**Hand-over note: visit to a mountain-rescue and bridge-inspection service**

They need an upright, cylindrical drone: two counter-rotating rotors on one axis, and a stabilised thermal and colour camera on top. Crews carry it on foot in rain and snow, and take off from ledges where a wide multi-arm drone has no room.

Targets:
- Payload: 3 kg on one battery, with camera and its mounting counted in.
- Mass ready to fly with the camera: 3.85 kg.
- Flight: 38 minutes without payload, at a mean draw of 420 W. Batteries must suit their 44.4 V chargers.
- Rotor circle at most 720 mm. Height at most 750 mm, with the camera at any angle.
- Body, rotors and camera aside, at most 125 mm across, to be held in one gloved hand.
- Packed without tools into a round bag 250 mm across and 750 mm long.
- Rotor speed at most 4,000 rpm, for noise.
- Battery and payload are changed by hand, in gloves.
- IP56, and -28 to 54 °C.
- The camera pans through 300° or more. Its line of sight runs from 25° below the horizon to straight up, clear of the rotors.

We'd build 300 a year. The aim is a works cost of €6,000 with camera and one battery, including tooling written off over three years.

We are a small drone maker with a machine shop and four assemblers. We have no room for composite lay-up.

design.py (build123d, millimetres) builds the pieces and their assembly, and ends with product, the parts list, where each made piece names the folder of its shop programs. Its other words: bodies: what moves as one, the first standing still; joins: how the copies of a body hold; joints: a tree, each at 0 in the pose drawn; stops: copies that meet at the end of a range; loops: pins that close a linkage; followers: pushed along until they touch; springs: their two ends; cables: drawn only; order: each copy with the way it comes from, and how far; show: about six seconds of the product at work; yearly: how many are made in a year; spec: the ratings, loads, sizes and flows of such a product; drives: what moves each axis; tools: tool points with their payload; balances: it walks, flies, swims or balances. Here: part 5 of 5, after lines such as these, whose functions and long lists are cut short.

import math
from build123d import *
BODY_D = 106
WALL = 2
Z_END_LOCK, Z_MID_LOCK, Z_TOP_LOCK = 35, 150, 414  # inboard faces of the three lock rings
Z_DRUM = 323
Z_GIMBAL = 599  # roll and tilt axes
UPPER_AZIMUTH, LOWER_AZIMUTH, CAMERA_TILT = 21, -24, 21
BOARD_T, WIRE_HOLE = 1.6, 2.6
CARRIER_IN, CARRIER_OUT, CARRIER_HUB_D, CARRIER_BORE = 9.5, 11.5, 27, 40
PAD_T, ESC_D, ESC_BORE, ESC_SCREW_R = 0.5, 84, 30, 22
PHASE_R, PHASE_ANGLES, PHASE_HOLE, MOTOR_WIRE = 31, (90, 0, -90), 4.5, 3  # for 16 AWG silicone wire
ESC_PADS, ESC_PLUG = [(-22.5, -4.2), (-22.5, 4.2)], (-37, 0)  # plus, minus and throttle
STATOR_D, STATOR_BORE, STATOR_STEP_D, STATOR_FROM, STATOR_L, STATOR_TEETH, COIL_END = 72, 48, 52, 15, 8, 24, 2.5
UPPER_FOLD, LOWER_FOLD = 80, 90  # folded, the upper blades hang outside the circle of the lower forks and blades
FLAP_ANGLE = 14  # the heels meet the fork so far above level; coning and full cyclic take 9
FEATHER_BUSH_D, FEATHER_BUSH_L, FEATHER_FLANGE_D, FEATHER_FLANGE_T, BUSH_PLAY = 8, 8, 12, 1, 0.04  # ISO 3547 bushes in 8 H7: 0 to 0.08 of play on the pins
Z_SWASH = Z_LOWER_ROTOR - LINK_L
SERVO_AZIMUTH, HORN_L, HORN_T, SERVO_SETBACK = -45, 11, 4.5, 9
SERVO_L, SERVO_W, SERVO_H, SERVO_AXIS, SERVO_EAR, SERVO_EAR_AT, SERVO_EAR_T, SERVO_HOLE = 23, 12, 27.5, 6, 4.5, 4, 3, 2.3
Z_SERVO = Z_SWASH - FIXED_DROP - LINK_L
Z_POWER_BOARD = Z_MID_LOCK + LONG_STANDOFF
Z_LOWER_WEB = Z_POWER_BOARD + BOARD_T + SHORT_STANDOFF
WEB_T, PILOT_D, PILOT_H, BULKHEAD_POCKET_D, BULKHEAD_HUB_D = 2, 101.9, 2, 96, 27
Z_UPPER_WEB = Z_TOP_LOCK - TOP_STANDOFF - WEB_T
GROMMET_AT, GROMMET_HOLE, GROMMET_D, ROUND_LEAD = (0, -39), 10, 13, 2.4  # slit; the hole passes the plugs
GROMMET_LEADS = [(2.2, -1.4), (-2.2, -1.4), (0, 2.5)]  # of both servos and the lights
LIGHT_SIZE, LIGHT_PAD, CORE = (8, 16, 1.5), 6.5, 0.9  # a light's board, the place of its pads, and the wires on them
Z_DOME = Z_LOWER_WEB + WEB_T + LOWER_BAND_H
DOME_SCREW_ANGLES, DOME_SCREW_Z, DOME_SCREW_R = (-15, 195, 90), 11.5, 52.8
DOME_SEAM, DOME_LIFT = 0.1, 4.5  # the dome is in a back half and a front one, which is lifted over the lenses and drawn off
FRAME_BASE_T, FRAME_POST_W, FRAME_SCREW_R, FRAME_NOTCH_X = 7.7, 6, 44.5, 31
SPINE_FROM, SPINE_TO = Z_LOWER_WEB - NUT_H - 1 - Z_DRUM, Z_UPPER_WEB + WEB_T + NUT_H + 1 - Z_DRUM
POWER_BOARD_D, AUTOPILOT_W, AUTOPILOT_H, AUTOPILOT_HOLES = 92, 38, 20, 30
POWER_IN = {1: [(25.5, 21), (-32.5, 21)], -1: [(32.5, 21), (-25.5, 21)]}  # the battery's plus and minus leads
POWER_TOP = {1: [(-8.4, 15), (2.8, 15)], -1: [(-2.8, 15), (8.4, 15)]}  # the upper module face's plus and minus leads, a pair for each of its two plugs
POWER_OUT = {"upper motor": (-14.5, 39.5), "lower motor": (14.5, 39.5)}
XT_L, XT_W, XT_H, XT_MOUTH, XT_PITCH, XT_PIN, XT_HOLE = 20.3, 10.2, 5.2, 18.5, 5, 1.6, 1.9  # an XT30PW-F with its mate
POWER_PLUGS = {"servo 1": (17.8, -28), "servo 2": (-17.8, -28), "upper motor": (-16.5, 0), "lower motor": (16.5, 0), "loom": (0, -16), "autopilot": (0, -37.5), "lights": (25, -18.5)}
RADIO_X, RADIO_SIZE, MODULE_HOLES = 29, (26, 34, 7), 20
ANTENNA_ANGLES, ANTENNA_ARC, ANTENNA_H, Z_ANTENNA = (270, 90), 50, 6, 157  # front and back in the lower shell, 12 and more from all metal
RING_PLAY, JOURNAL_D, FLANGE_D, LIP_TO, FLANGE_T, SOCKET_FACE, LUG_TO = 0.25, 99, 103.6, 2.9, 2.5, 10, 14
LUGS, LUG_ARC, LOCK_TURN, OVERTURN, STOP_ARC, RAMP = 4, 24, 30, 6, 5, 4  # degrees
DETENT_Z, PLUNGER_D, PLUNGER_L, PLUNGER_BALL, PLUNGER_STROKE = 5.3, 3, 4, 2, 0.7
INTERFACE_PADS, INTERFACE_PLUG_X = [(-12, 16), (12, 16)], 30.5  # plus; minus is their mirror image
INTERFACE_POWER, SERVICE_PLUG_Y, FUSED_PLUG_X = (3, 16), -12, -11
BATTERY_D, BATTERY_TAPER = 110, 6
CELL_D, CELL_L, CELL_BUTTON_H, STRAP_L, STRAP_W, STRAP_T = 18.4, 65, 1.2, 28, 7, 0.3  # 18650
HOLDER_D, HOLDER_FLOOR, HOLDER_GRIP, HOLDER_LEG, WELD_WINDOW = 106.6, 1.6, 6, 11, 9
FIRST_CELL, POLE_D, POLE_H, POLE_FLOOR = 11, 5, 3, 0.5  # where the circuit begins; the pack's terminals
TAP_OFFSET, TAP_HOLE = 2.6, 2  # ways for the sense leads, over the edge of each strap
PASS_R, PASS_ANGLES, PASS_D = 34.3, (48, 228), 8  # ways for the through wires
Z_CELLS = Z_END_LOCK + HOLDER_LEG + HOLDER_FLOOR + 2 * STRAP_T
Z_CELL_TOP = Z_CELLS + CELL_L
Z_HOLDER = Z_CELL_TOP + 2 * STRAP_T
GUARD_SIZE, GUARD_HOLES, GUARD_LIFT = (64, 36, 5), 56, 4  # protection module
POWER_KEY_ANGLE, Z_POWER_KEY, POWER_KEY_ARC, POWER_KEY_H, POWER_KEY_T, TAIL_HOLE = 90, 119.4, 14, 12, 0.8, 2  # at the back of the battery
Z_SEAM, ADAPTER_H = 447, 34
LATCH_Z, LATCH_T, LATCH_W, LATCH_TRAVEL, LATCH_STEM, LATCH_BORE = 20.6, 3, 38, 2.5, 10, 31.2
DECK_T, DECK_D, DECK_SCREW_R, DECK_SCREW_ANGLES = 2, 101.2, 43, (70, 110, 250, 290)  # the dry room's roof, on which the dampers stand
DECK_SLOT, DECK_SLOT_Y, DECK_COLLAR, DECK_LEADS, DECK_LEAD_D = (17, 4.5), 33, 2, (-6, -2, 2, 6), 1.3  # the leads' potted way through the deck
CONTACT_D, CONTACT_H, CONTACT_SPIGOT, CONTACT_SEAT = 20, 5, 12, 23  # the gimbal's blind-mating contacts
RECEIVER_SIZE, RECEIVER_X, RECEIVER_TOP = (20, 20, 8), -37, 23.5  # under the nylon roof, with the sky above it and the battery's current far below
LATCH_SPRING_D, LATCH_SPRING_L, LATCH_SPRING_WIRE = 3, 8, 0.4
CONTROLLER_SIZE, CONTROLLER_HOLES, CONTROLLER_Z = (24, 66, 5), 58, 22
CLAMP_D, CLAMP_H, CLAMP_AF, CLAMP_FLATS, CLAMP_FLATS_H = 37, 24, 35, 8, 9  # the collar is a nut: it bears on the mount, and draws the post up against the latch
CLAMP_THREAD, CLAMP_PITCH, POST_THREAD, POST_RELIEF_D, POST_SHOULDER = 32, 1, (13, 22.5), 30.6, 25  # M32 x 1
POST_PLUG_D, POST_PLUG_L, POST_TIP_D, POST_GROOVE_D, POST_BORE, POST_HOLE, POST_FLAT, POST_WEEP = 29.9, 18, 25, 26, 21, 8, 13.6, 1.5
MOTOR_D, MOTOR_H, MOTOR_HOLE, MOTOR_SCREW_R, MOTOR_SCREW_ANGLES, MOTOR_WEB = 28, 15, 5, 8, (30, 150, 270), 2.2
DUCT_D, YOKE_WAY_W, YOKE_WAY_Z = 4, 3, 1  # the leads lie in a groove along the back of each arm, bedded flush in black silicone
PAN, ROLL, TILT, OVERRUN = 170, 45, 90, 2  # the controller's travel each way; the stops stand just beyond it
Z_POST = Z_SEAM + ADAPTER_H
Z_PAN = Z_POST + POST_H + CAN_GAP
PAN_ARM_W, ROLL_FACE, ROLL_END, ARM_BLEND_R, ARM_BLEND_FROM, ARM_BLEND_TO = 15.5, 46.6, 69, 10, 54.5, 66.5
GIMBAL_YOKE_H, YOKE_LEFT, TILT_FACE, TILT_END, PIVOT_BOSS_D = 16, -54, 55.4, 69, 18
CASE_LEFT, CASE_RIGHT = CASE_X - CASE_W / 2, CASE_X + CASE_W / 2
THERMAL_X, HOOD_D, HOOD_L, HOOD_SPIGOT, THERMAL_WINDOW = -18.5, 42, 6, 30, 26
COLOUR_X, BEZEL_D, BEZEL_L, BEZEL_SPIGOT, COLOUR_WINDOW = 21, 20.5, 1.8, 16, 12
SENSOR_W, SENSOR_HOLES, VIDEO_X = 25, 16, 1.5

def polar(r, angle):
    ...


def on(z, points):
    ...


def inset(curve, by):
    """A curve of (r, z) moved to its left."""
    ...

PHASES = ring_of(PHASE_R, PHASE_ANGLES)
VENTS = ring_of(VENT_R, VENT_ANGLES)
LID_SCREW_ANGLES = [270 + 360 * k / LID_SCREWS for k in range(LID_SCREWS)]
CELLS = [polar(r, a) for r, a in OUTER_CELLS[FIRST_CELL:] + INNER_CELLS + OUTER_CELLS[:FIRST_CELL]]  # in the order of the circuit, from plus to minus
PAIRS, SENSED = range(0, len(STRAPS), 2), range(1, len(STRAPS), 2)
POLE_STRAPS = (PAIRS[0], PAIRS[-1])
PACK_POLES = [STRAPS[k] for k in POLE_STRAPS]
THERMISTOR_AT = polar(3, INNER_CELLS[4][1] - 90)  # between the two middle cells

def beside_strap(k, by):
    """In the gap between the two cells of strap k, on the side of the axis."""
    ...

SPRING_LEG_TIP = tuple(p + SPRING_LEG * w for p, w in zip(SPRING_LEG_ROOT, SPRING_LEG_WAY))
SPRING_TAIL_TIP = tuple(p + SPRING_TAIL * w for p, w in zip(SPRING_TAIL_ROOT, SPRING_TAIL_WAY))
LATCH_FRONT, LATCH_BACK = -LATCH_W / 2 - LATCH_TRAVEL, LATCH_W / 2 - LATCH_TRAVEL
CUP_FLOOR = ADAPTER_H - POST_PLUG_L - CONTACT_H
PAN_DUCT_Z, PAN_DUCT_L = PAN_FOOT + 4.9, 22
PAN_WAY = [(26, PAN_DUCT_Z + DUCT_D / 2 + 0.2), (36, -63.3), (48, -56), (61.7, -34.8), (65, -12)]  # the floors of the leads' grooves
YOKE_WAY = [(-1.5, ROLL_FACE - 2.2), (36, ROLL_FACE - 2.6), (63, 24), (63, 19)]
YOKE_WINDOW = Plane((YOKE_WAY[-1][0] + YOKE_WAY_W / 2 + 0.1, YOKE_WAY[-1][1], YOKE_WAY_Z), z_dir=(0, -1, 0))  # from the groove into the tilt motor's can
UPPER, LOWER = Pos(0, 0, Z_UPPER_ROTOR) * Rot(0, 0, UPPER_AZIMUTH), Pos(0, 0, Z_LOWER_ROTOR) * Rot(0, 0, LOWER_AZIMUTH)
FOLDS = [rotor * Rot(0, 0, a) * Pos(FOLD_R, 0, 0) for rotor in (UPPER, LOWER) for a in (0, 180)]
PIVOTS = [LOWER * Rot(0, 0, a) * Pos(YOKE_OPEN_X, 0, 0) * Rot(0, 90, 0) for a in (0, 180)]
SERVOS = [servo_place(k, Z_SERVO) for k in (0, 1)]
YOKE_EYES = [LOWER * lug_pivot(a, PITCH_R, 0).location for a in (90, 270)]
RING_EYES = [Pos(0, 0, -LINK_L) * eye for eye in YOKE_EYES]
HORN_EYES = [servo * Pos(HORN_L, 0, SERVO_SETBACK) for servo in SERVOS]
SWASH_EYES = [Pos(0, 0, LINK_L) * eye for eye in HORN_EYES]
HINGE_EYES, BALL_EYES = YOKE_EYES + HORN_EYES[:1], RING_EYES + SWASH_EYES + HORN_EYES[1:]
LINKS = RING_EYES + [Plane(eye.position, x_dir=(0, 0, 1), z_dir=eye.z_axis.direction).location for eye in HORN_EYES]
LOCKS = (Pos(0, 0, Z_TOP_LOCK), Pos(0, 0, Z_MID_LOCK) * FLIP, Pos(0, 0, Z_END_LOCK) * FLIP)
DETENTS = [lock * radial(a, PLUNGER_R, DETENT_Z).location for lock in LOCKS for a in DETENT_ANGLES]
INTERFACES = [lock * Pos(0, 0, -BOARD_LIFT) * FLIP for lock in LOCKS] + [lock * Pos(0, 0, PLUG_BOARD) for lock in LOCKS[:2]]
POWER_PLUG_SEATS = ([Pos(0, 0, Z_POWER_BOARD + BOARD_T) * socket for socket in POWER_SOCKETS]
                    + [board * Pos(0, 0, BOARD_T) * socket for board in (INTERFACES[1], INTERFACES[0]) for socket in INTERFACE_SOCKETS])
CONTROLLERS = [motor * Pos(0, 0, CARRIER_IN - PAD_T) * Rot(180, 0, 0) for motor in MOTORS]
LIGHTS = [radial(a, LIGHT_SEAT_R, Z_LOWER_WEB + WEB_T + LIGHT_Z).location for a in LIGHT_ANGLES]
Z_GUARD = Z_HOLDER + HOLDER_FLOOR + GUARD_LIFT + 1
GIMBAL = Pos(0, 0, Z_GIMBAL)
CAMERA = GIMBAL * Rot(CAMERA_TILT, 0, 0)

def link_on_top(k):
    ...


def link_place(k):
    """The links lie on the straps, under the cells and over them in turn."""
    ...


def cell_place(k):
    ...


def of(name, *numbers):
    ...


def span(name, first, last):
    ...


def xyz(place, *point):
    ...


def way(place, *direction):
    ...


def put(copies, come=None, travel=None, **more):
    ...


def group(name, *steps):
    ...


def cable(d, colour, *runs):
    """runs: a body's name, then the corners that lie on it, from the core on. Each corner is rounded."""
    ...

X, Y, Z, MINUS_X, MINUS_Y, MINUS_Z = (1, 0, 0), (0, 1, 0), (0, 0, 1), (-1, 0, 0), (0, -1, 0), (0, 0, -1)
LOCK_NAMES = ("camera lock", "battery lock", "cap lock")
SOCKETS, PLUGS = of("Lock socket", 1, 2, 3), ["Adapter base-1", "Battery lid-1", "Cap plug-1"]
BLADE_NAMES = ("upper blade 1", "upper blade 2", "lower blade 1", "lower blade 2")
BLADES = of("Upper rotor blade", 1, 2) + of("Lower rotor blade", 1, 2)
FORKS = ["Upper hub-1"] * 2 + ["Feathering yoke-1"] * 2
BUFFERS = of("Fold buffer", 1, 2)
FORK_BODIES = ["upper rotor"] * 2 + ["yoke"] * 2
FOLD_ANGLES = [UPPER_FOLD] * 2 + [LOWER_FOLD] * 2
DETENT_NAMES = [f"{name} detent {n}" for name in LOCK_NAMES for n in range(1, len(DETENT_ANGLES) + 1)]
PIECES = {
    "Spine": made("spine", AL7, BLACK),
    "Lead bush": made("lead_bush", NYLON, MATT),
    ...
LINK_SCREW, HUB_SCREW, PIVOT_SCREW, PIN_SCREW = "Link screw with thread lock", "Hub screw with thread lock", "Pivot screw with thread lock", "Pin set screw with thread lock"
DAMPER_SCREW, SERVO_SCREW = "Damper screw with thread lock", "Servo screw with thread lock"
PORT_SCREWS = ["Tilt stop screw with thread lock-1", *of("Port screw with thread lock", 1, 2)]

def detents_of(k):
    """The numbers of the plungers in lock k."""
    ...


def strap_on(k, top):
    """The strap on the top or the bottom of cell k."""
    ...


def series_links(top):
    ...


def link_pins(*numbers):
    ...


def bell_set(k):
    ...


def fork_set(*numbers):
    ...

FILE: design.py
BODIES = {
    "core": ["Spine-1"],
    "upper rotor": bell_set(1) + ["Upper hub-1", *BUFFERS] + fork_set(1, 2),
    "lower rotor": bell_set(2) + ["Lower hub-1", *of("Feathering pin", 1, 2), *of(PIN_SCREW, 1, 2)],
    "yoke": ["Feathering yoke-1", *of("Feathering bush", 1, 2), *fork_set(3, 4), *of("Link sleeve", 1, 2), *link_pins(1, 2)],
    **{name: [blade, *of("Fold bush", 2 * k - 1, 2 * k)] for k, (name, blade) in enumerate(zip(BLADE_NAMES, BLADES), 1)},
    "swashplate": ["Swashplate fixed ring-1", "Swash race-1", "Swash snap ring-1", "Swash bearing inner ring-1", *of("Link ball", 3, 4), *link_pins(6, 7)],
    "turning ring": ["Swashplate turning ring-1", "Swash bearing outer ring-1", *of("Link ball", 1, 2), *link_pins(4, 5)],
    "pitch link 1": ["Link-1", "Link bush-1", "Link race-1"],
    "pitch link 2": ["Link-2", "Link bush-2", "Link race-2"],
    "horn 1": ["Servo output-1", "Link sleeve-3", *link_pins(3)],
    "horn 2": ["Servo output-2", "Link ball-5", *link_pins(8)],
    "servo link 1": ["Link-3", "Link bush-3", "Link race-3"],
    "servo link 2": ["Link-4", *of("Link race", 4, 5)],
    **{name + " ring": [f"Lock ring-{k}"] for k, name in enumerate(LOCK_NAMES, 1)},
    **{name + " ball": [f"Plunger ball-{n}"] for n, name in enumerate(DETENT_NAMES, 1)},
    "latch": ["Latch-1", "Latch button-1"],
    "clamp nut": ["Gimbal clamp nut-1"],
    "pan arm": ["Pan arm-1", "Foot bush-1", "Gimbal motor rotor-1", "Gimbal motor stator-2", "Motor cap-1", *span("Rotor screw", 1, 3), *span("Stator screw", 4, 6)],
    "gimbal yoke": ["Gimbal yoke-1", "Yoke bush-1", *of("Gimbal motor rotor", 2, 3), "Motor cap-2", "Pivot bearing outer ring-1", *span("Rotor screw", 4, 9)],
    "camera": ["Camera case-1", "Camera lid-1", "Camera vent-1", "Tilt can-1", "Cable bush-1", "Gimbal motor stator-3", "Thermal sensor-1", "Colour sensor-1", "Video processor-1", "Thermal hood-1", "Colour bezel-1",
               "Thermal window-1", "Colour window-1", *span("Tilt stator screw", 1, 3), *span("Camera lid screw", 1, 4), *span("Sensor screw", 1, 6),
               "Pivot shim-1", "Pivot bearing inner ring-1", f"{PIVOT_SCREW}-1", *PORT_SCREWS],
}

JOINS = [
    *[[f"Key-{k}", "Spine-1", "press"] for k in (2, 3, 4)],  # a tap fit in seats of the keys' own width, then shut in by the hubs
    *[[f"Motor stator-{k}", f"Stator carrier-{k}", "glue"] for k in (1, 2)],
    *[[f"Motor magnet ring-{k}", f"Motor bell-{k}", "glue"] for k in (1, 2)],
    *[[f"Rotor bearing outer ring-{k}", f"Motor bell-{(k + 1) // 2}", "press"] for k in range(1, 5)],
    *[[f"Feathering bush-{k}", "Feathering yoke-1", "press"] for k in (1, 2)],
    *[[f"Feathering pin-{k}", "Lower hub-1", "glue"] for k in (1, 2)],
    *[[f"Fold bush-{k + 1}", BLADES[k // 2], "press"] for k in range(2 * len(BLADES))],
    *[[buffer, "Upper hub-1", "glue"] for buffer in BUFFERS],
    ["Pivot bearing outer ring-1", "Gimbal yoke-1", "glue"],
    ["Swash snap ring-1", "Swashplate fixed ring-1", "snap"],
    ["Swash bearing inner ring-1", "Swashplate fixed ring-1", "glue"],
    ["Swash bearing outer ring-1", "Swashplate turning ring-1", "glue"],
    *[[f"Link bush-{k}", f"Link-{k}", "press"] for k in (1, 2, 3)],
    *[[f"Link race-{k}", f"Link-{min(k, 4)}", "press"] for k in range(1, 6)],
    *[[f"{name}-{k}", "Lower bulkhead-1", "glue"] for k in (1, 2) for name in ("Light", "Light lens", "Light potting")],
    ["Grommet-1", "Lower bulkhead-1", "snap"],
    *[[f"Lead bush-{k}", "Spine-1", "glue"] for k in (1, 2)],  # a dab of silicone, which peels off
    ["Cable bush-1", "Tilt can-1", "glue"],
    ["Foot bush-1", "Pan arm-1", "glue"],
    ["Yoke bush-1", "Gimbal yoke-1", "glue"],
    *[[f"Stator carrier-{k}", "Ribbed drum-1", "glue"] for k in (1, 2)],  # heat-conducting sealant; the screws carry the load
    *[[f"Stator carrier-{k}", "Spine-1", "glue"] for k in (1, 2)],  # medium retaining compound, which only seals bore and keyway
    *[[f"Phase potting-{k + 1}", f"Stator carrier-{k // 3 + 1}", "glue"] for k in range(6)],
    *[[copy, "Upper bulkhead-1", "glue"] for copy in span("Vent", 1, len(VENTS))],
    *[[copy, "Upper bulkhead-1", "glue"] for copy in span("Standoff screw", 1, 4) + span("Module screw", 1, 2)],  # sealant under the heads, as they pass a wet wall
    *[[copy, "Lower bulkhead-1", "glue"] for copy in span("Standoff screw", 5, 8) + span("Frame screw", 1, 3)],  # sealant likewise
    *[[copy, "Adapter deck-1", "glue"] for copy in span(DAMPER_SCREW, 5, 8) + span("Deck screw", 1, 4)],  # sealant likewise
    ["Lead potting-1", "Adapter deck-1", "glue"],
    ["Gimbal contact socket-1", "Latch plate-1", "glue"],
    ["Satellite receiver-1", "Adapter dome-1", "glue"],
    ["Camera lid-1", "Camera case-1", "glue"],  # sealant; four screws hold the lid
    ["Camera vent-1", "Camera lid-1", "glue"],
    ["Tilt can-1", "Camera case-1", "glue"],  # sealant; the tilt stator's screws hold the can
    ["Cable bush-1", "Camera case-1", "glue"],  # silicone, which also fills the bush round the leads
    *[[copy, "Camera lid-1", "glue"] for copy in span("Sensor screw", 1, 6)],  # sealant under the heads; thread lock seals the port and pivot screws
    *[[copy, "Camera case-1", "glue"] for copy in span("Tilt stator screw", 1, 3)],  # sealant likewise
    ["Gimbal contact plug-1", "Gimbal post-1", "glue"],
    ["Pack cushion-1", "Upper cell holder-1", "glue"],
    *[[copy, "Lower shell-1", "glue"] for copy in of("Antenna", 1, 2)],
    *[[f"Plunger body-{n}", f"Lock socket-{k}", "glue"] for k in (1, 2, 3) for n in detents_of(k)],
    *[[f"Module connector-{k}", f"Interface board-{k}", "solder"] for k in range(1, 6)],
    *[[f"{name}-{k}", floor, "glue"] for k, floor in enumerate(SOCKETS + PLUGS[:2], 1) for name in ("Connector potting", "Face vent")],
    *[[f"Connector potting-{k}", f"Module connector-{k}", "glue"] for k in range(1, 6)],
    *[[copy, SOCKETS[k // 4], "glue"] for k, copy in enumerate(span("Socket screw", 1, 8) + span("Holder screw", 1, 4))],  # sealant under the heads, as a loose module's faces get wet
    *[[copy, "Adapter base-1", "glue"] for copy in span("Adapter screw", 1, 4)],  # sealant likewise
    *[[f"Power plug-{k}", board, "solder"] for k, board in enumerate(["Power board-1"] * len(POWER_OUT) + of("Interface board", 2, 2, 1, 1), 1)],
    *[[f"Cell insulator-{k}", f"Cell-{k}", "glue"] for k in range(1, len(CELLS) + 1)],
    *[[copy, holder, "glue"] for copy in span("Cell", 1, len(CELLS)) for holder in ("Lower cell holder-1", "Upper cell holder-1")],  # neutral-cure silicone in the nests
    ["Power key-1", "Battery shell-1", "glue"],
    *[[strap_on(k, top), f"Cell-{k + 1}", "weld"] for k in range(len(CELLS)) for top in (False, True)],  # resistance spot welds
    *[[f"Series link-{n}", strap_on(k + end, link_on_top(k)), "weld"] for n, k in enumerate(SENSED, 1) for end in (0, 1)],
    *[[f"Pole terminal-{n}", strap_on(k, True), "solder"] for n, k in enumerate(POLE_STRAPS, 1)],
    ["End cap-1", "Cap plug-1", "glue"],
    ["Latch button-1", "Latch-1", "glue"],
    ["Motor cap-1", "Pan arm-1", "glue"],
    ["Motor cap-2", "Gimbal yoke-1", "glue"],
    *[[rim, "Camera case-1", "glue"] for rim in ("Thermal hood-1", "Colour bezel-1")],
    ["Thermal window-1", "Thermal hood-1", "glue"],
    ["Colour window-1", "Colour bezel-1", "glue"],
]


def joint(name, kind, on, moves, place, axis, travel=None, **more):
    return {"name": name, "type": kind, "on": on, "moves": moves, "at": xyz(place, 0, 0, 0), "axis": way(place, *axis), **({"range": travel} if travel else {}), **more}


SERVO_TRAVEL, CYCLIC = 26, 10  # the autopilot keeps both servos together within the cyclic's circle
CLAMP_TURN = 360 * (POST_SHOULDER - CLAMP_H) / CLAMP_PITCH
JOINTS = [
    joint("upper rotor", "hinge", "core", "upper rotor", UPPER, Z),
    joint("lower rotor", "hinge", "core", "lower rotor", LOWER, MINUS_Z),
    joint("feathering", "hinge", "lower rotor", "yoke", LOWER, X, [-CYCLIC, CYCLIC]),
    *[joint(name + " fold", "hinge", body, name, place, Y, [-FLAP_ANGLE, fold], holds_by="load")  # spinning holds them out
      for name, body, place, fold in zip(BLADE_NAMES, FORK_BODIES, FOLDS, FOLD_ANGLES)],
    *[joint(f"servo {k}", "hinge", "core", f"horn {k}", servo, Z, [-SERVO_TRAVEL, SERVO_TRAVEL]) for k, servo in enumerate(SERVOS, 1)],
    joint("swash", "ball", "core", "swashplate", Pos(0, 0, Z_SWASH), Z, [-CYCLIC, CYCLIC]),
    joint("swash bearing", "hinge", "swashplate", "turning ring", Pos(0, 0, Z_SWASH), Z),
    *[joint(f"pitch link {k}", "hinge", "yoke", f"pitch link {k}", eye, Z) for k, eye in enumerate(YOKE_EYES, 1)],
    joint("servo link 1", "hinge", "horn 1", "servo link 1", HORN_EYES[0], Z),
    joint("servo link 2", "ball", "horn 2", "servo link 2", Pos(HORN_EYES[1].position), Z),
    *[joint(name, "hinge", "core", name + " ring", lock, MINUS_Z, [0, LOCK_TURN], holds_by=[f"Plunger ball-{detents_of(k)[0]}", f"Lock ring-{k}"]) for k, (name, lock) in enumerate(zip(LOCK_NAMES, LOCKS), 1)],
    *[joint(name, "slide", "core", name + " ball", place, MINUS_Z, [0, PLUNGER_STROKE]) for name, place in zip(DETENT_NAMES, DETENTS)],
    joint("gimbal clamp", "screw", "core", "clamp nut", Pos(0, 0, Z_POST), Z, [0, CLAMP_TURN], pitch=CLAMP_PITCH, holds_by=["Gimbal clamp nut-1", "Gimbal mount-1"]),
    joint("latch", "slide", "core", "latch", Pos(0, 0, Z_SEAM + LATCH_Z), Y, [0, LATCH_TRAVEL], after={"gimbal clamp": CLAMP_TURN}),
    joint("pan", "hinge", "core", "pan arm", Pos(0, 0, Z_PAN), Z, [-PAN, PAN]),
    joint("roll", "hinge", "pan arm", "gimbal yoke", GIMBAL * Pos(0, ROLL_FACE, 0), Y, [-ROLL, ROLL]),
    joint("tilt", "hinge", "gimbal yoke", "camera", GIMBAL, X, [-TILT - CAMERA_TILT, TILT - CAMERA_TILT]),
]


def stator_steps(k):
    out, back = (Z, MINUS_Z) if k == 1 else (MINUS_Z, Z)
    return group(f"stator {k}", put(f"Stator carrier-{k}"), put(f"Motor stator-{k}", out, 15), put(f"Thermal pad-{k}", back, 10), put(f"Speed controller-{k}", back, 10),
                 put(span("Controller screw", 4 * k - 3, 4 * k), back, 12), put(span("Phase potting", 3 * k - 2, 3 * k), in_place="poured"))


def bell_steps(k):
    out, back = (Z, MINUS_Z) if k == 1 else (MINUS_Z, Z)
    bearing = [[f"Rotor bearing {ring} ring-{n}" for ring in ("inner", "outer")] for n in (2 * k - 1, 2 * k)]
    return group(f"bell {k}", put(f"Motor bell-{k}"), put(f"Motor magnet ring-{k}", back, 14), put(bearing[0], out, 22), put(f"Inner spacer-{2 * k}", out, 15),
                 put(f"Outer spacer-{k}", out, 15), put(bearing[1], out, 12), put(f"Bearing shim-{k}", out, 5))


def rotor_steps(k):
    out = Z if k == 1 else MINUS_Z
    reach = 85 if k == 1 else 135
    return [put(f"Inner spacer-{2 * k - 1}", out, reach), put(f"@bell {k}", out, reach), put(f"Drum cover-{k}", out, reach), put(span("Cover screw", 3 * k - 2, 3 * k), out, 20)]


def link_steps(k):
    axis = way(LINKS[k - 1], *Z)
    eyes = [[f"Link race-{k}", f"Link ball-{k}"], [f"Link bush-{k}"] if k < 4 else ["Link race-5", "Link ball-5"]]
    return group(f"link {k}", put(f"Link-{k}"), *[put(eye, axis, 10) for eye in eyes], *([put(f"Link sleeve-{k}", axis, 10)] if k < 4 else []))


def link_screw(k):
    axis = way((HINGE_EYES + BALL_EYES)[k - 1], *Z)
    return [put(f"Link washer-{k}", axis, 3), put(f"{LINK_SCREW}-{k}", axis, 14)]


def interface_steps(k):
    face, plugs = way(INTERFACES[k - 1], *Z), {1: [5, 6], 2: [3, 4]}.get(k, [])
    return [group(f"interface {k}", put(f"Interface board-{k}"), put(f"Module connector-{k}", [-v for v in face], 5), *[put(copy, face, 5) for copy in of("Power plug", *plugs)]),
            put(f"Face vent-{k}", face, 40), put(f"@interface {k}", face, 40), put(span("Interface screw", 2 * k - 1, 2 * k), face, 30), put(f"Connector potting-{k}", in_place="poured")]


def socket_steps(k):
    out, inward = way(LOCKS[k - 1], *Z), way(LOCKS[k - 1], *MINUS_Z)
    balls = {f"Plunger ball-{n}": way(DETENTS[n - 1], 0, 0, -PLUNGER_STROKE) for n in detents_of(k)}
    return group(f"socket {k}", put(f"Lock socket-{k}"), *[put([f"Plunger body-{n}", f"Plunger ball-{n}"], way(DETENTS[n - 1], *Z), 8) for n in detents_of(k)], put(f"Lock seal-{k}", out, 5),
                 put(f"Lock ring-{k}", inward, 25, aside=balls), *interface_steps(k))


def module_step(k, copies):
    # the ring is first turned open; the plug goes in straight, its lugs between those of the ring, and the ring is turned tight
    return put(copies, way(LOCKS[k - 1], *Z), 20)


def blade_steps(k):
    fold = FOLDS[k - 1]
    return [group(BLADE_NAMES[k - 1], put(BLADES[k - 1]), put(f"Fold bush-{2 * k - 1}", way(fold, *MINUS_Y), 6), put(f"Fold bush-{2 * k}", way(fold, *Y), 6)),
            put("@" + BLADE_NAMES[k - 1], way(fold, *Z), 15), group(f"fold spring {k}", put(f"Fold spring-{k}"), put(f"Spring arbor-{k}", way(fold, *Y), 10)), put(f"@fold spring {k}", way(fold, *Z), 15),
            put(f"Fold pin-{k}", way(fold, *MINUS_Y), 28), put(f"Fold pin lock nut-{k}", way(fold, *Y), 8)]


def gimbal_motor(k):
    return of("Gimbal motor stator", k) + of("Gimbal motor rotor", k)


FORWARD, BACKWARD = way(CAMERA, *MINUS_Y), way(CAMERA, *Y)
ORDER = [
    put("Spine-1"), put(of("Key", 2, 3), Y, 5),
    stator_steps(1), stator_steps(2),
    put("@stator 1", Z, 85), put("Lead bush-1", X, 8), put("Lead bush-2", MINUS_X, 8), put("Ribbed drum-1", MINUS_Z, 150), put(span("Carrier screw", 1, 3), Z, 20),
    put("@stator 2", MINUS_Z, 135), put(span("Carrier screw", 4, 6), MINUS_Z, 20),
    bell_steps(1), *rotor_steps(1), bell_steps(2), *rotor_steps(2),
    group("upper head", put("Upper hub-1"), put(BUFFERS, MINUS_Z, 5)),
    put("@upper head", Z, 55), put(span(HUB_SCREW, 1, 4), Z, 25), put("Upper sleeve-1", Z, 50), put("Spine seal-1", Z, 20), put("Key-4", Y, 5),
    group("upper housing", put("Upper bulkhead-1"), put("Housing seal-1", Z, 5), put(span("Vent", 1, len(VENTS)), Z, 12), put(span("Top standoff", 1, 4), Z, 10), put(span("Standoff screw", 1, 4), MINUS_Z, 12),
          put("Radio-1", Z, 12), put(span("Module screw", 1, 2), MINUS_Z, 12), put("Upper dish-1", MINUS_Z, 20), put(span("Dish screw", 1, 4), MINUS_Z, 20)),
    put("@upper housing", Z, 30), put("Spine nut with thread lock-1", Z, 25),
    group("lower head", put("Feathering yoke-1"),
          *[put(f"Feathering bush-{k}", path=[way(PIVOTS[k - 1], 0, 0, -FEATHER_BUSH_L), [0, 0, 15]]) for k in (1, 2)],
          put("Lower hub-1", Z, 20), *[put(f"Feathering pin-{k}", way(PIVOTS[k - 1], *Z), 58) for k in (1, 2)], put(of(PIN_SCREW, 1, 2), Z, 8)),
    put("@lower head", MINUS_Z, 105), put(span(HUB_SCREW, 5, 8), MINUS_Z, 25), put("Swash shim-1", MINUS_Z, 100), put("Hub sleeve-1", MINUS_Z, 100),
    *[link_steps(k) for k in (1, 2, 3, 4)],
    group("swashplate", put("Swashplate fixed ring-1"), put(["Swash race-1", "Swash ball-1"], Z, 19), put("Swash snap ring-1", Z, 5),
          group("turning ring", put("Swashplate turning ring-1"), put(["Swash bearing inner ring-1", "Swash bearing outer ring-1"], MINUS_Z, 10)), put("@turning ring", Z, 16),
          *[step for k in (1, 2, 3, 4) for step in (put(f"@link {k}", way(LINKS[k - 1], *Z), 6), *link_screw(k + 3))]),
    group("lower housing", put("Lower bulkhead-1"), put("Housing seal-2", MINUS_Z, 5), put("Spine seal-2", Z, 4), put("Grommet-1", Z, 12), put(span("Short standoff", 1, 4), MINUS_Z, 5), put(span("Standoff screw", 5, 8), Z, 18),
          *[put(f"{name}-{k}", Z, 14) for name in ("Light", "Light lens") for k in (1, 2)], put(of("Light potting", 1, 2), in_place="poured"),
          group("servos", put("Servo frame-1"), *[step for k in (1, 2) for step in (put(of("Servo case", k) + of("Servo output", k), path=[way(SERVOS[k - 1], 0, 0, 0.5), [0, 0, 20]]),
                                                                                     put(of(SERVO_SCREW, 2 * k - 1, 2 * k), way(SERVOS[k - 1], *MINUS_Z), 30))]),
          put("@servos", Z, 14), put(span("Frame screw", 1, 3), MINUS_Z, 10), put("Swash sleeve-1", Z, 20), put("@swashplate", Z, 45), *link_screw(3), *link_screw(8)),
    put("@lower housing", MINUS_Z, 100), put("Key-1", MINUS_Z, 15), put("Spine nut with thread lock-2", MINUS_Z, 25), *link_screw(1), *link_screw(2),
    group("avionics", put("Power board-1"), put(span("Power plug", 1, len(POWER_OUT)), Z, 5), put("Autopilot-1", MINUS_Z, 5), put(span("Autopilot screw", 1, 4), Z, 9)),
    put("@avionics", MINUS_Z, 10), put(span("Long standoff", 1, 4), MINUS_Z, 12),
    group("lower shell", put("Lower shell-1"), *[put(f"Antenna-{k}", path=[[*polar(-8, a), 0], [0, 0, -15]]) for k, a in enumerate(ANTENNA_ANGLES, 1)],
          put("Socket seal-2", MINUS_Z, 4)), put("@lower shell", MINUS_Z, 60),
    socket_steps(2), put("@socket 2", MINUS_Z, 15), put(span("Socket screw", 5, 8), MINUS_Z, 25),
    group("upper shell", put("Upper shell-1"), put("Socket seal-1", Z, 4)), put("@upper shell", Z, 20),
    socket_steps(1), put("@socket 1", Z, 15), put(span("Socket screw", 1, 4), Z, 25),
    put("Back dome half-1", Y, 60), put("Front dome half-1", path=[[0, 0, DOME_LIFT], [0, -60, 0]]),
    *[put(f"Dome screw-{k}", (*polar(1, a), 0), 9) for k, a in enumerate(DOME_SCREW_ANGLES, 1)],
    *[step for k in (1, 2, 3, 4) for step in blade_steps(k)],

    *[group(f"pole {n}", put(strap_on(k, True)), put(f"Pole terminal-{n}", Z, 5)) for n, k in enumerate(POLE_STRAPS, 1)],
    *[group(f"cell {k}", put(f"Cell-{k}"), put(f"Cell insulator-{k}", way(cell_place(k - 1), *Z), 3)) for k in range(1, len(CELLS) + 1)],
    group("pack", put("Lower cell holder-1"), put(series_links(False), Z, 10), put([strap_on(k, False) for k in PAIRS], Z, 10), *[put(f"@cell {k}", Z, 70) for k in range(1, len(CELLS) + 1)],
          put([strap_on(k, True) for k in PAIRS[1:-1]], Z, 5), put("@pole 1", Z, 5), put("@pole 2", Z, 5), put(series_links(True), Z, 5),
          put("Upper cell holder-1", Z, 10), put("Battery protection module-1", Z, 12), put(of("Protection screw", 1, 2), Z, 12), put("Pack cushion-1", Z, 10)),
    socket_steps(3),
    group("battery lid", put("Battery lid-1"), put("Lid seal-1", MINUS_Z, 4), *interface_steps(5)),
    group("battery", put("Battery shell-1"), put("Socket seal-3", MINUS_Z, 4), put("@pack", Z, 100), put("@socket 3", MINUS_Z, 15), put(span("Holder screw", 1, 4), MINUS_Z, 28),
          put("Power key-1", (*polar(1, POWER_KEY_ANGLE), 0), 5), put("@battery lid", Z, 15), *[put(f"Battery lid screw-{k}", (*polar(1, a), 0), 9) for k, a in enumerate(LID_SCREW_ANGLES, 1)]),
    module_step(2, "@battery"), group("cap", put("Cap plug-1"), put("End cap-1", MINUS_Z, 8)), module_step(3, "@cap"),

    group("mount", put("Gimbal mount-1"), put("Latch-1", MINUS_Z, 8), put("Latch spring-1", MINUS_Z, 8),
          group("contact cup", put("Latch plate-1"), put("Gimbal contact socket-1", Z, 14)), put("@contact cup", MINUS_Z, 8), put(span("Latch plate screw", 1, 4), MINUS_Z, 22),
          put(span("Gimbal damper", 1, 4), MINUS_Z, 12), put(span(DAMPER_SCREW, 1, 4), Z, 18)),
    group("deck", put("Adapter deck-1"), put("Adapter seal-1", MINUS_Z, 5), put("@mount", Z, 10), put(span(DAMPER_SCREW, 5, 8), MINUS_Z, 35),
          group("dome", put("Adapter dome-1"), put("Satellite receiver-1", MINUS_Z, 30)), put("@dome", Z, 40), put(span("Deck screw", 1, 4), MINUS_Z, 35),
          put("Latch button-1", MINUS_Y, 25), put("Lead potting-1", in_place="poured")),
    group("adapter", put("Adapter base-1"), *interface_steps(4), put("Gimbal controller-1", Z, 18), put(of("Gimbal controller screw", 1, 2), Z, 18), put("@deck", Z, 30),
          put(span("Adapter screw", 1, 4), MINUS_Z, 14)),
    module_step(1, "@adapter"),

    group("camera lid", put("Camera lid-1"), put("Camera vent-1", BACKWARD, 5), put(["Thermal sensor-1", "Colour sensor-1", "Video processor-1"], FORWARD, 5), put(span("Sensor screw", 1, 6), BACKWARD, 9)),
    group("camera", put("Camera case-1"), put(["Thermal hood-1", "Colour bezel-1"], FORWARD, 5), put(["Thermal window-1", "Colour window-1"], FORWARD, 10),
          put("Tilt can-1", X, 5), put("Cable bush-1", X, 20), put(gimbal_motor(3), X, 18), put(span("Tilt stator screw", 1, 3), path=[[-12, 0, 0], way(CAMERA, 0, 35, 0)]),
          put(PORT_SCREWS, MINUS_X, 8), put("@camera lid", BACKWARD, 50), put(span("Camera lid screw", 1, 4), BACKWARD, 9)),
    group("pan arm", put("Pan arm-1"), put("Foot bush-1", MINUS_Z, 5)), group("gimbal yoke", put("Gimbal yoke-1"), put("Yoke bush-1", Y, 14)),
    group("gimbal", put("Gimbal post-1"), put("Gimbal clamp nut-1", MINUS_Z, 45), put(gimbal_motor(1), Z, 18), put(span("Stator screw", 1, 3), MINUS_Z, 52), put("@pan arm", Z, 5), put(span("Rotor screw", 1, 3), Z, 14),
          put(gimbal_motor(2), MINUS_Y, 18), put(span("Stator screw", 4, 6), Y, 14), put("Motor cap-1", Y, 5),
          put("@gimbal yoke", MINUS_Y, 5), put(span("Rotor screw", 4, 6), MINUS_Y, 14),
          put(["Pivot bearing inner ring-1", "Pivot bearing outer ring-1"], X, 6), put("@camera", MINUS_Y, 50), put("Pivot shim-1", Z, 35), put(f"{PIVOT_SCREW}-1", MINUS_X, 16),
          put(span("Rotor screw", 7, 9), X, 20), put("Motor cap-2", X, 5), put("Gimbal contact plug-1", MINUS_Z, 7)),
    put("@gimbal", Z, 22, aside={"Latch-1": [0, LATCH_TRAVEL, 0], "Latch button-1": [0, LATCH_TRAVEL, 0]}),
]

# ================================================================ cables
BEND = 3.1  # radius, in diameters
MAIN_WIRE = 3.5  # 14 AWG silicone wire
LOOM, LEAD, COAX, RIBBON, FINE_LEAD, FLEX = 2.4, 1.3, 1.1, 1, 0.6, 0.4  # bundles, and the thickness of flat cables
POLES = ((1, "red"), (-1, "black"))
PAD_X, PAD_Y = INTERFACE_PADS[1]
PAD_RING, DETOURS = 8, {17: [(-28, 5)], 19: [(-19, -30)]}  # the sense leads' pads under the protection module; ways round a pillar and a through wire
MOUTH_X, MOUTH_Y, MOUTH_H = INTERFACE_PLUG_X + 2.5, SERVICE_PLUG_Y - 2.5, 2.2  # where a loom and a service lead leave their plugs
Z_TOP_FACE, Z_MID_FACE, Z_END_FACE, Z_ADAPTER_FACE, Z_LID_FACE = (xyz(place, 0, 0, BOARD_T)[2] for place in INTERFACES)
Z_POWER_FACE, Z_SPINE_FOOT, Z_SPINE_HEAD = Z_POWER_BOARD + BOARD_T, Z_DRUM + SPINE_FROM, Z_DRUM + SPINE_TO
Z_RISE, Z_LOOPS, Z_MODULES, Z_CONTROLLER = Z_SPINE_FOOT - 7.4, Z_SPINE_FOOT - 2, Z_UPPER_WEB + WEB_T, Z_TOP_LOCK + CONTROLLER_Z
MOTOR_LANE, MODULE_LANE, THROTTLE_LANE, LOOM_LANE, COAX_LANES = (1.8, 1.6), (1.55, 5.7), 5.8, (4, 4.4), [(-4.2, -4.6), (-5.2, -4)]  # places in the spine's bore


def plug_lead(k, s):
    """Where the plus (1) or the minus (-1) lead leaves power plug k."""
    return xyz(POWER_PLUG_SEATS[k - 1], XT_MOUTH, -s * XT_PITCH / 2, XT_H / 2)


def battery_cables():
    """The loops let lid and socket stand off while their wires are soldered."""
    z, lid, floor = Z_GUARD + GUARD_SIZE[2] + MAIN_WIRE / 2, Z_LID_FACE - MAIN_WIRE / 2, Z_END_FACE + MAIN_WIRE / 2
    cables = [cable(MAIN_WIRE, colour, (*pole, Z_CELL_TOP + STRAP_T + POLE_FLOOR), (*pole, z), (*end, z)) for pole, end, (_, colour) in zip(PACK_POLES, ((19, -1), (8, -9)), POLES)]
    for (s, colour), angle in zip(POLES, PASS_ANGLES):
        wire, loom = polar(PASS_R + 0.3, angle + 1), polar(PASS_R - 0.2, angle - 4)
        cables += [cable(MAIN_WIRE, colour, (-s * 19, s * 9, z), (-s * 37, s * 21, z + 1), (-s * 23, s * 39, z + 2), (-s * 2, s * 38, lid - 1), (-s * PAD_X, s * PAD_Y, lid)),
                   cable(MAIN_WIRE, colour, (s * PAD_X, s * PAD_Y, lid), (*wire, lid), (*wire, floor), *on(floor, [(-s * 2, s * 42), (-s * 24, s * 30), (-s * PAD_X, s * PAD_Y)]))]
        ends = [[(s * MOUTH_X, 0, level), (s * 45, 0, level), (s * 39, s * 20, level), (*loom, level)] for level in (Z_LID_FACE - MOUTH_H, Z_END_FACE + MOUTH_H)]
        cables.append(cable(LOOM, "grey", *ends[0], *ends[1][::-1]))
    top, plug, edge = Z_GUARD + GUARD_SIZE[2] + LEAD / 2, Z_LID_FACE - MOUTH_H, Z_GUARD + BOARD_T / 2
    down, lower = polar(PASS_R - 3, PASS_ANGLES[1]), Z_END_FACE + MOUTH_H
    return cables + [cable(LEAD, "white", (-6, -6, top), (-12, -28, top + 1), (0, -28, plug), (0, MOUTH_Y, plug)),
                     cable(LEAD, "white", (-14, -GUARD_SIZE[1] / 2, edge), (*down, edge), (*down, lower), (0, -24, lower), (0, MOUTH_Y, lower)),
                     cable(RIBBON, "white", (0, BATTERY_D / 2, Z_POWER_KEY), (0, 26, Z_POWER_KEY), (0, GUARD_SIZE[1] / 2, edge))]


def sense_cables():
    """The protection module sees every link between two pairs of cells; its thermistor lies between the two middle cells."""
    cables, floor = [], Z_HOLDER + HOLDER_FLOOR
    fan = sorted(SENSED, key=lambda k: math.atan2(*beside_strap(k, TAP_OFFSET)[::-1]))
    for n, k in enumerate(fan):
        tap, pad, z = beside_strap(k, TAP_OFFSET), polar(PAD_RING, 360 * (n + 0.5) / len(fan) - 180), floor + (2.7 if n % 2 else 1.4)
        cables.append(cable(FINE_LEAD, "yellow", (*tap, xyz(link_place(k), 0, 0, STRAP_T)[2]), (*tap, z), *on(z, DETOURS.get(k, [])), (*pad, z), (*pad, Z_GUARD)))
    return cables + [cable(RIBBON, "white", (*THERMISTOR_AT, Z_GUARD), (*THERMISTOR_AT, Z_CELLS + CELL_L / 2))]

def power_cables():
    """Every lead in the core is finished and tested on the bench, and threaded plug first. The loops let the power board hang 40 lower, and both sockets stand off, for plugging.
    The upper module face's leads are soldered into the power board, and slide in the spine until they are plugged at the top."""
    cables, low, high = [], Z_POWER_FACE + XT_H / 2, Z_SPINE_HEAD + 5.5
    for s, colour in POLES:
        for k, side, (x, y) in zip((3, 4), (1, -1), POWER_IN[s]):
            mouth, (out, back, under) = plug_lead(k, s), (42.5, -15, 11) if s == side else (46.5, -21.5, 16.4)
            cables.append(cable(MAIN_WIRE, colour, mouth, (side * out, mouth[1], mouth[2] + 3.2), (side * out, back, mouth[2] + 3.2), (side * 21.5, back, Z_POWER_BOARD - under),
                                (x, y, Z_POWER_BOARD - under), (x, y, Z_POWER_BOARD)))
        for k, side, pad in zip((5, 6), (-1, 1), POWER_TOP[s]):
            mouth, lane = plug_lead(k, s), (side * MODULE_LANE[0], -side * s * MODULE_LANE[1])
            rise, arch, turn, out, back = (4, high + 0.5, 10, 41, -15) if s != side else (-0.8, high + 2, 11, 44.5, -19)
            cables.append(cable(MOTOR_WIRE, colour, (*pad, Z_POWER_FACE + MOTOR_WIRE / 2), (*lane, low + rise), (*lane, arch), (side * turn, back, arch), (side * out, back, high),
                                (side * out, mouth[1], high + 3), mouth))
        for k, place, side in zip((1, 2), CONTROLLERS, (-1, 1)):
            mouth, lane, flat = plug_lead(k, s), (side * MOTOR_LANE[0], s * MOTOR_LANE[1]), low + 2.8
            y, x, z = (7, 37.5, flat + 3.4) if s == side else (11, 41, flat)
            loop = [(mouth[0], y, flat - 1), (side * x, y, z), (side * x, s * 1.8 - 13.8, z), (side * (19 + s), s * 1.8 - 13.8, flat)]
            cables.append(cable(MOTOR_WIRE, colour, mouth, *loop, (*lane, flat), (*lane, Z_DRUM + 1.3),
                                (side * 15.5, s * 2.6, Z_DRUM + 1.3), xyz(place, ESC_PADS[0][0], s * ESC_PADS[0][1], BOARD_T + MOTOR_WIRE / 2)))
    return cables + [cable(MOTOR_WIRE, "black", xyz(place, *p, BOARD_T), xyz(place, *p, CARRIER_IN - PAD_T - STATOR_FROM + COIL_END)) for place in CONTROLLERS for p in PHASES]


def signal_cables():
    cables, under, over, radio = [], Z_MID_FACE + MOUTH_H, Z_TOP_FACE - MOUTH_H, Z_MODULES + RADIO_SIZE[2]
    for name, place, s in zip(("upper motor", "lower motor"), CONTROLLERS, (-1, 1)):
        plug, socket = POWER_PLUGS[name], xyz(place, *ESC_PLUG, BOARD_T + 4.3)
        cables.append(cable(LEAD, "white", (*plug, Z_POWER_FACE + 4.3), *on(Z_LOOPS, [plug, (s * 36, 4), (s * 36, -6)]), (s * THROTTLE_LANE, 0, Z_LOOPS - 2.3), (s * THROTTLE_LANE, 0, Z_DRUM - 1.2),
                            (s * 16, 0, Z_DRUM - 1.2), (socket[0], 0, Z_DRUM + 1.5 * s), socket))
    for s, top in ((1, [(RADIO_X - 5, 13, radio + 1.2)]), (-1, [(-30, -18, over), (-47, -17, over), (-47, 0, over), (-MOUTH_X, 0, over)])):
        lane, rim, turn = (s * LOOM_LANE[0], LOOM_LANE[1]), (s * 45.6, 16.6), Z_POWER_BOARD - 8
        cables.append(cable(LOOM, "grey", (s * MOUTH_X, 0, under), (s * 45, 0, under), (s * 43, -24, under), (s * 43, -24, turn), (*rim, turn), (*rim, Z_RISE + 2), (s * 16, 16, Z_RISE + 2),
                            (*lane, Z_RISE), (*lane, Z_SPINE_HEAD + 5), *top))
    middle = Z_ANTENNA + ANTENNA_H / 2
    for lane, y, end, side, bends in zip(COAX_LANES, (5, 8), ANTENNA_ANGLES, (-1, 1), ([], [(-13, -7, Z_LOOPS + 1.2)])):
        rim, feed = polar(POWER_BOARD_D / 2 + 2.4, end + side * (ANTENNA_ARC / 2 + 4)), polar(BODY_D / 2 - WALL - 0.8, end + side * (ANTENNA_ARC / 2 - 3))
        cables.append(cable(COAX, "black", (RADIO_X - RADIO_SIZE[0] / 2, y, radio - 1.5), (*lane, radio - 1.5), (*lane, Z_LOOPS - 1.4), *bends, (*rim, Z_LOOPS + 0.6), (*rim, middle), (*feed, middle)))
    loom, lane, pilot = POWER_PLUGS["loom"], (LOOM_LANE[0], -LOOM_LANE[1]), POWER_PLUGS["autopilot"]
    edge, arch, case = -POWER_BOARD_D / 2 - 1.2, Z_POWER_FACE + 7.4, Z_POWER_BOARD - 5
    return cables + [
        cable(LOOM, "grey", (MOUTH_X, 0, over), (47, 0, over), (44, -20, over), (16, -24, over), (RADIO_X - 1, 4, radio + 1.2)),
        cable(LEAD, "white", (*loom, Z_POWER_FACE + 4.3), *on(Z_LOOPS, [loom, (-2, -31), (9, -31)]), (*lane, Z_LOOPS - 2), (*lane, radio - 1.5), (RADIO_X - RADIO_SIZE[0] / 2, -9, radio - 1.5)),
        cable(LEAD, "white", (RADIO_X - RADIO_SIZE[0] / 2, -13, radio - 1.5), (9, -13, radio - 1.5), (13, -38, radio + 4), (0, -38, over), (0, MOUTH_Y, over)),
        cable(LEAD, "white", (0, MOUTH_Y, under), (0, -34, under), (-13, -34, case - 11), (-13, -AUTOPILOT_W / 2, case - 11)),
        cable(RIBBON, "white", (*pilot, Z_POWER_FACE + 4.3), (*pilot, arch), (0, edge, arch), (0, edge, case), (0, -AUTOPILOT_W / 2, case))]


def dome_cables():
    """The servos' sockets on the power board face its rim. The lights' lead slides in the grommet, and has its loop under the dome."""
    cables, deck, arch, mouth = [], Z_SERVO - (SERVO_W + ROUND_LEAD) / 2, Z_DOME + 5.5, Z_POWER_FACE + 2.8
    under_case = [xyz(Rot(0, 0, SERVO_AZIMUTH), *p, deck) for p in ((FRAME_NOTCH_X, 32), (FRAME_NOTCH_X, 12), (36, 3))]
    *servo_holes, hole = [(GROMMET_AT[0] + x, GROMMET_AT[1] + y) for x, y in GROMMET_LEADS]
    for k, s, down in zip((1, 2), (1, -1), servo_holes):
        x, y = POWER_PLUGS[f"servo {k}"]
        cables.append(cable(ROUND_LEAD, "black", *[(s * a, b, z) for a, b, z in under_case], (*down, deck + 1.5), (*down, Z_LOWER_WEB - 6.5), (x + s * 1.5, y - 16, mouth), (x, y - 4.4, mouth)))
    plug, split = POWER_PLUGS["lights"], (-16, hole[1] - 1)
    cables.append(cable(ROUND_LEAD, "black", (*plug, Z_POWER_FACE + 4.3), (*plug, Z_LOOPS - 0.6), (23.5, hole[1], Z_LOOPS - 0.6), (*hole, Z_LOWER_WEB - 8.6),
                        *on(Z_DOME + 32, [hole, split]), (*split, arch + 5)))
    first, link_from, link_to, last = (xyz(place, 0, side * LIGHT_PAD, LIGHT_SIZE[2] + CORE / 2 - 0.1) for place in LIGHTS for side in (1, -1))
    cables.append(cable(CORE, "white", link_from, (*link_from[:2], arch), (*link_to[:2], arch), link_to))
    return cables + [cable(CORE, colour, pad, (*pad[:2], arch + 2), (split[0] - s * CORE / 2, split[1], arch + 2), (split[0] - s * CORE / 2, split[1], arch + 5)) for pad, (s, colour) in zip((first, last), POLES)]


def gimbal_cables():
    """Up through the deck to the contacts, slack for the dampers; then up the post, whose free length takes the pan's twist, through the hollow shafts and along both arms."""
    cup, foot, arch = Z_SEAM + CUP_FLOOR - WALL, Z_POST - POST_PLUG_L + CONTACT_H, Z_SEAM + DECK_T + DECK_COLLAR + 4.2
    face, top, fused = Z_ADAPTER_FACE + MOUTH_H, Z_CONTROLLER + CONTROLLER_SIZE[2], FUSED_PLUG_X - 4.4
    aerial, *contacts = [(x, DECK_SLOT_Y) for x in DECK_LEADS]
    cables = [cable(LEAD, colour, (fused, s, face + 0.6), (fused - 8, s, face + 0.6), (fused - 8, s, top - 1.5), (2 - CONTROLLER_SIZE[0] / 2, s, top - 1.5)) for s, colour in POLES]
    cables += [cable(LEAD, "white", (RECEIVER_X, 0, Z_SEAM + RECEIVER_TOP - RECEIVER_SIZE[2]), (RECEIVER_X, 0, arch - 2), (-12, 20, arch - 2), (*aerial, arch), (*aerial, top + 1.8),
                     (-27, 14, top + 1.8), (-27, -22, face + 6), (0, -22, face), (0, MOUTH_Y, face)),
               cable(LOOM, "grey", (MOUTH_X, 0, face), (MOUTH_X + 8, 0, face), (MOUTH_X + 8, 0, top + 4.6), (CONTROLLER_SIZE[0] / 2 - 4, 0, top + 4.6), (0, 0, top + LOOM / 2)),
               *[cable(RIBBON, colour, (x - 2, 0, cup), (x - 2, 0, cup - 3.6), (x, y / 2, cup - 5.5), (x, y, arch), (x, y, top + 2), (x, 22, top + RIBBON / 2)) for (x, y), colour in zip(contacts, ("red", "orange", "black"))],
               *[cable(FINE_LEAD, colour, (x, 7, foot), (x, 3.4, Z_PAN - MOTOR_H)) for x, colour in ((-0.5, "black"), (0.5, "white"))]]
    arm = inset([tuple(Spline(*PAN_WAY) @ (k / 12))[:2] for k in range(13)], -FINE_LEAD)
    yoke, back, stator = inset(YOKE_WAY, FINE_LEAD)[1:3], arm[-1][0], TILT_FACE - MOTOR_H

    def to_roll(x):
        return [(x, 0, foot), "pan arm", *[(x, y, Z_GIMBAL + z) for y, z in [(0, PAN_DUCT_Z), (PAN_WAY[0][0] - 2, PAN_DUCT_Z), *arm[1:]]]]

    def to_tilt(x):
        z, window = Z_GIMBAL + YOKE_WAY_Z + FINE_LEAD - x, YOKE_WINDOW.origin.X
        return [*to_roll(x), (x, back, z), "gimbal yoke", *on(z, [(x, YOKE_WAY[0][1] + FINE_LEAD), *yoke, (window, YOKE_WAY[-1][1] + 1), (window, 0)]), "camera"]

    lanes = [FINE_LEAD * (k - 2.5) for k in range(6)]
    wall, roof, core = CASE_RIGHT - WALL - 1.7, SENSOR_W / 2 + 4, SENSOR_W / 2
    return cables + [
        *[cable(FINE_LEAD, colour, *to_roll(x), (x, back, Z_GIMBAL - 2.6), (x, ROLL_FACE + MOTOR_H, Z_GIMBAL - 2.8)) for x, colour in zip(lanes, ("black", "white"))],
        *[cable(FINE_LEAD, colour, *to_tilt(x), xyz(CAMERA, stator, 0, FINE_LEAD - x + 1.2)) for x, colour in zip(lanes[2:], ("black", "white"))],
        *[cable(FINE_LEAD, colour, *to_tilt(x), *[xyz(CAMERA, *p) for p in ((wall, y, FINE_LEAD - x), (wall, y, roof), (VIDEO_X + 3.5, y, roof))])
          for x, y, colour in zip(lanes[4:], (-0.6, 0.6), ("red", "blue"))],
        *[cable(FLEX, "orange", "camera", *[xyz(CAMERA, *p) for p in ((x, 10, core), (x, 10, roof), (VIDEO_X + side * 3.5, 10, roof))]) for x, side in ((THERMAL_X, -1), (COLOUR_X, 1))]]


# Rails
#   44.4 V (50.4 full), 23 A loaded, 45 A peak: twelve pairs of cells in series; through the protection module
#     (fuse, precharge switch, thermistor, 11 yellow sense leads), the module connectors and two power plugs to the power board
#   44.4 V at the upper module face, to a payload or, with the same 23 A and 45 A, from a pack on top: two power plugs and two pairs of leads, each with a 30 A fuse on the power board;
#     behind them a 2 A fuse on the adapter's interface board, for the gimbal controller
#   7.4 V, 3 A: power board, for both servos and the lights
#   5 V, 3 A: power board, for autopilot, radio and the service bus
#   12 V and 3.3 V, 0.2 A: each speed controller, for its gates and its processor
#   12 V, 2 A: gimbal controller, for its three motors and the camera
# Loads
#   rotor motors: a speed controller each, 29 A, with a shunt; red and black pair and white throttle lead up the spine, three phase wires through the carrier; sensorless, braked by the bridge.
#     Each reports its processor's temperature, which is that of the motor's plate: from 90 C the autopilot limits the climb, and at 100 it lands
#   servos, with their position sensors: autopilot outputs on the power board's plugs; a round three-core lead each through the grommet, plugged at both ends
#   lights, in series: a switch on the power board; a round two-core lead through the grommet
#   radio: white loom up the spine; grey looms bring video and Ethernet from both module faces; a coaxial lead down the spine to each antenna
#   service bus, alike on every module face: 5 V, CAN high and low, presence and ground. It reaches the lower face from the autopilot, and the upper one through the radio;
#     a battery passes it on from its lid to its socket, so that a pack works on top or underneath, a payload works under it, and a second pack there is found, even switched off
#   satellite receiver and the compass that steers: on the service bus of the upper module face
#   pan, roll and tilt motors, with their encoders: gimbal controller; a supply pair and a ribbon to the post's contacts, then a black motor lead and a white encoder lead each
#   video processor: red supply pair and blue micro-coaxial loom beside them; both sensors on flat flex
#   power key: its tail goes to the protection module, which precharges and switches on only while the presence line finds a core, and joins a live rail only within 0.5 V;
#     a loose battery is dead at both faces, until the charging lead ties its presence line to ground, as a core does. The bus tells the autopilot current and cell temperature, which derates and lands before the cells' limit
#   start: the upper rotor runs up first, and the lower one follows once the upper blades are out; on landing the lower rotor stops first.
#     The autopilot starts neither while two batteries answer on the lower face's bus
#   stop: the pilot's motor cut and the lost-link landing act through the autopilot on both throttles; the power key, or the autopilot over the bus, opens the battery
CABLES = battery_cables() + sense_cables() + power_cables() + signal_cables() + dome_cables() + gimbal_cables()


def flight(turn, servo_1=0, servo_2=0):
    return {"upper rotor": turn, "lower rotor": turn, "servo 1": servo_1, "servo 2": servo_2}


product = {
    "name": "Spirit coaxial rotor drone with camera gimbal",
    "yearly": 300,
    "pieces": PIECES,
    "bodies": BODIES,
    "joins": JOINS,
    "joints": JOINTS,
    "stops": [*[{"joint": name + " fold", "at": -FLAP_ANGLE, "between": [blade, fork]} for name, blade, fork in zip(BLADE_NAMES, BLADES, FORKS)],
              *[{"joint": name + " fold", "at": fold, "between": [blade, stop]} for name, blade, stop, fold in zip(BLADE_NAMES, BLADES, BUFFERS + FORKS[2:], FOLD_ANGLES)],
              *[{"joint": name, "at": at, "between": [f"Lock ring-{k + 1}", stops[k]]} for k, name in enumerate(LOCK_NAMES) for at, stops in ((0, PLUGS), (LOCK_TURN, SOCKETS))],
              *[{"joint": "latch", "at": at, "between": ["Latch-1", "Gimbal mount-1"]} for at in (0, LATCH_TRAVEL)],
              *[{"joint": "gimbal clamp", "at": at, "between": ["Gimbal clamp nut-1", copy]} for at, copy in ((0, "Gimbal mount-1"), (CLAMP_TURN, "Gimbal post-1"))]],
    "loops": [{"between": pair, "type": "ball", "at": xyz(eye, 0, 0, 0), "axis": way(eye, *Z)} for pair, eye in zip(
        (["servo link 1", "swashplate"], ["servo link 2", "swashplate"], ["pitch link 1", "turning ring"], ["pitch link 2", "turning ring"]), SWASH_EYES + RING_EYES)],
    "followers": [{"joint": DETENT_NAMES[n - 1], "between": [f"Plunger ball-{n}", f"Lock ring-{k}"], "toward": -1} for k in (1, 2, 3) for n in detents_of(k)],
    "springs": [*[{"copy": f"Fold spring-{k}", "from": [body, xyz(fold, *SPRING_TAIL_TIP)], "to": [name, xyz(fold, *SPRING_LEG_TIP)]}
                  for k, (name, body, fold) in enumerate(zip(BLADE_NAMES, FORK_BODIES, FOLDS), 1)],
                {"copy": "Latch spring-1", "from": ["latch", [0, LATCH_BACK, Z_SEAM + LATCH_Z + LATCH_T / 2]], "to": ["core", [0, LATCH_BACK + LATCH_SPRING_L, Z_SEAM + LATCH_Z + LATCH_T / 2]]}],
    "drives": [*[{"joint": name, "by": [f"Motor stator-{k}", f"Motor magnet ring-{k}"], "rated": 1.3, "peak": 2.5, "speed": 24000} for k, name in enumerate(("upper rotor", "lower rotor"), 1)],
               *[{"joint": f"servo {k}", "by": [f"Servo case-{k}", f"Servo output-{k}"], "rated": 0.2, "peak": 0.62, "speed": 850} for k in (1, 2)],
               *[{"joint": name, "by": gimbal_motor(k), "rated": 0.06, "peak": 0.12, "speed": 180} for k, name in enumerate(("pan", "roll", "tilt"), 1)]],
    "tools": [{"on": "Lock socket-1", "at": [0, 0, Z_TOP_LOCK + SOCKET_FACE], "payload_kg": 3}],  # on one battery; adapter and gimbal count toward it
    "balances": True,
    "cables": CABLES,
    "order": ORDER,
    "show": [{"light": True, "move": flight(360), "seconds": 1, "steady": True},
             {"move": {**flight(1080, 20, 0), "pan": 60, "tilt": -40}, "seconds": 1.5, "steady": True},
             {"move": {**flight(1800, 0, -20), "pan": -60, "roll": 25, "tilt": 30}, "seconds": 1.5, "steady": True},
             {"move": {**flight(2160), "pan": 0, "roll": 0, "tilt": 0}, "seconds": 1},
             {"move": {name + " fold": LOWER_FOLD for name in BLADE_NAMES[2:]}, "seconds": 0.6},
             {"move": {name + " fold": UPPER_FOLD for name in BLADE_NAMES[:2]}, "seconds": 0.6}],
    # IP56 is the aim for core, battery, adapter and camera, each sealed and vented by itself, on the aircraft or off it; the gimbal's motors are potted, and run wet
    "spec": {"grams": 3850, "volts": 44.4, "watts": 420, "run_hours": 0.63, "ip": 56, "celsius": [-28, 54], "ambient": 54, "use": "outdoor, wet", "rpm": 4000},
}
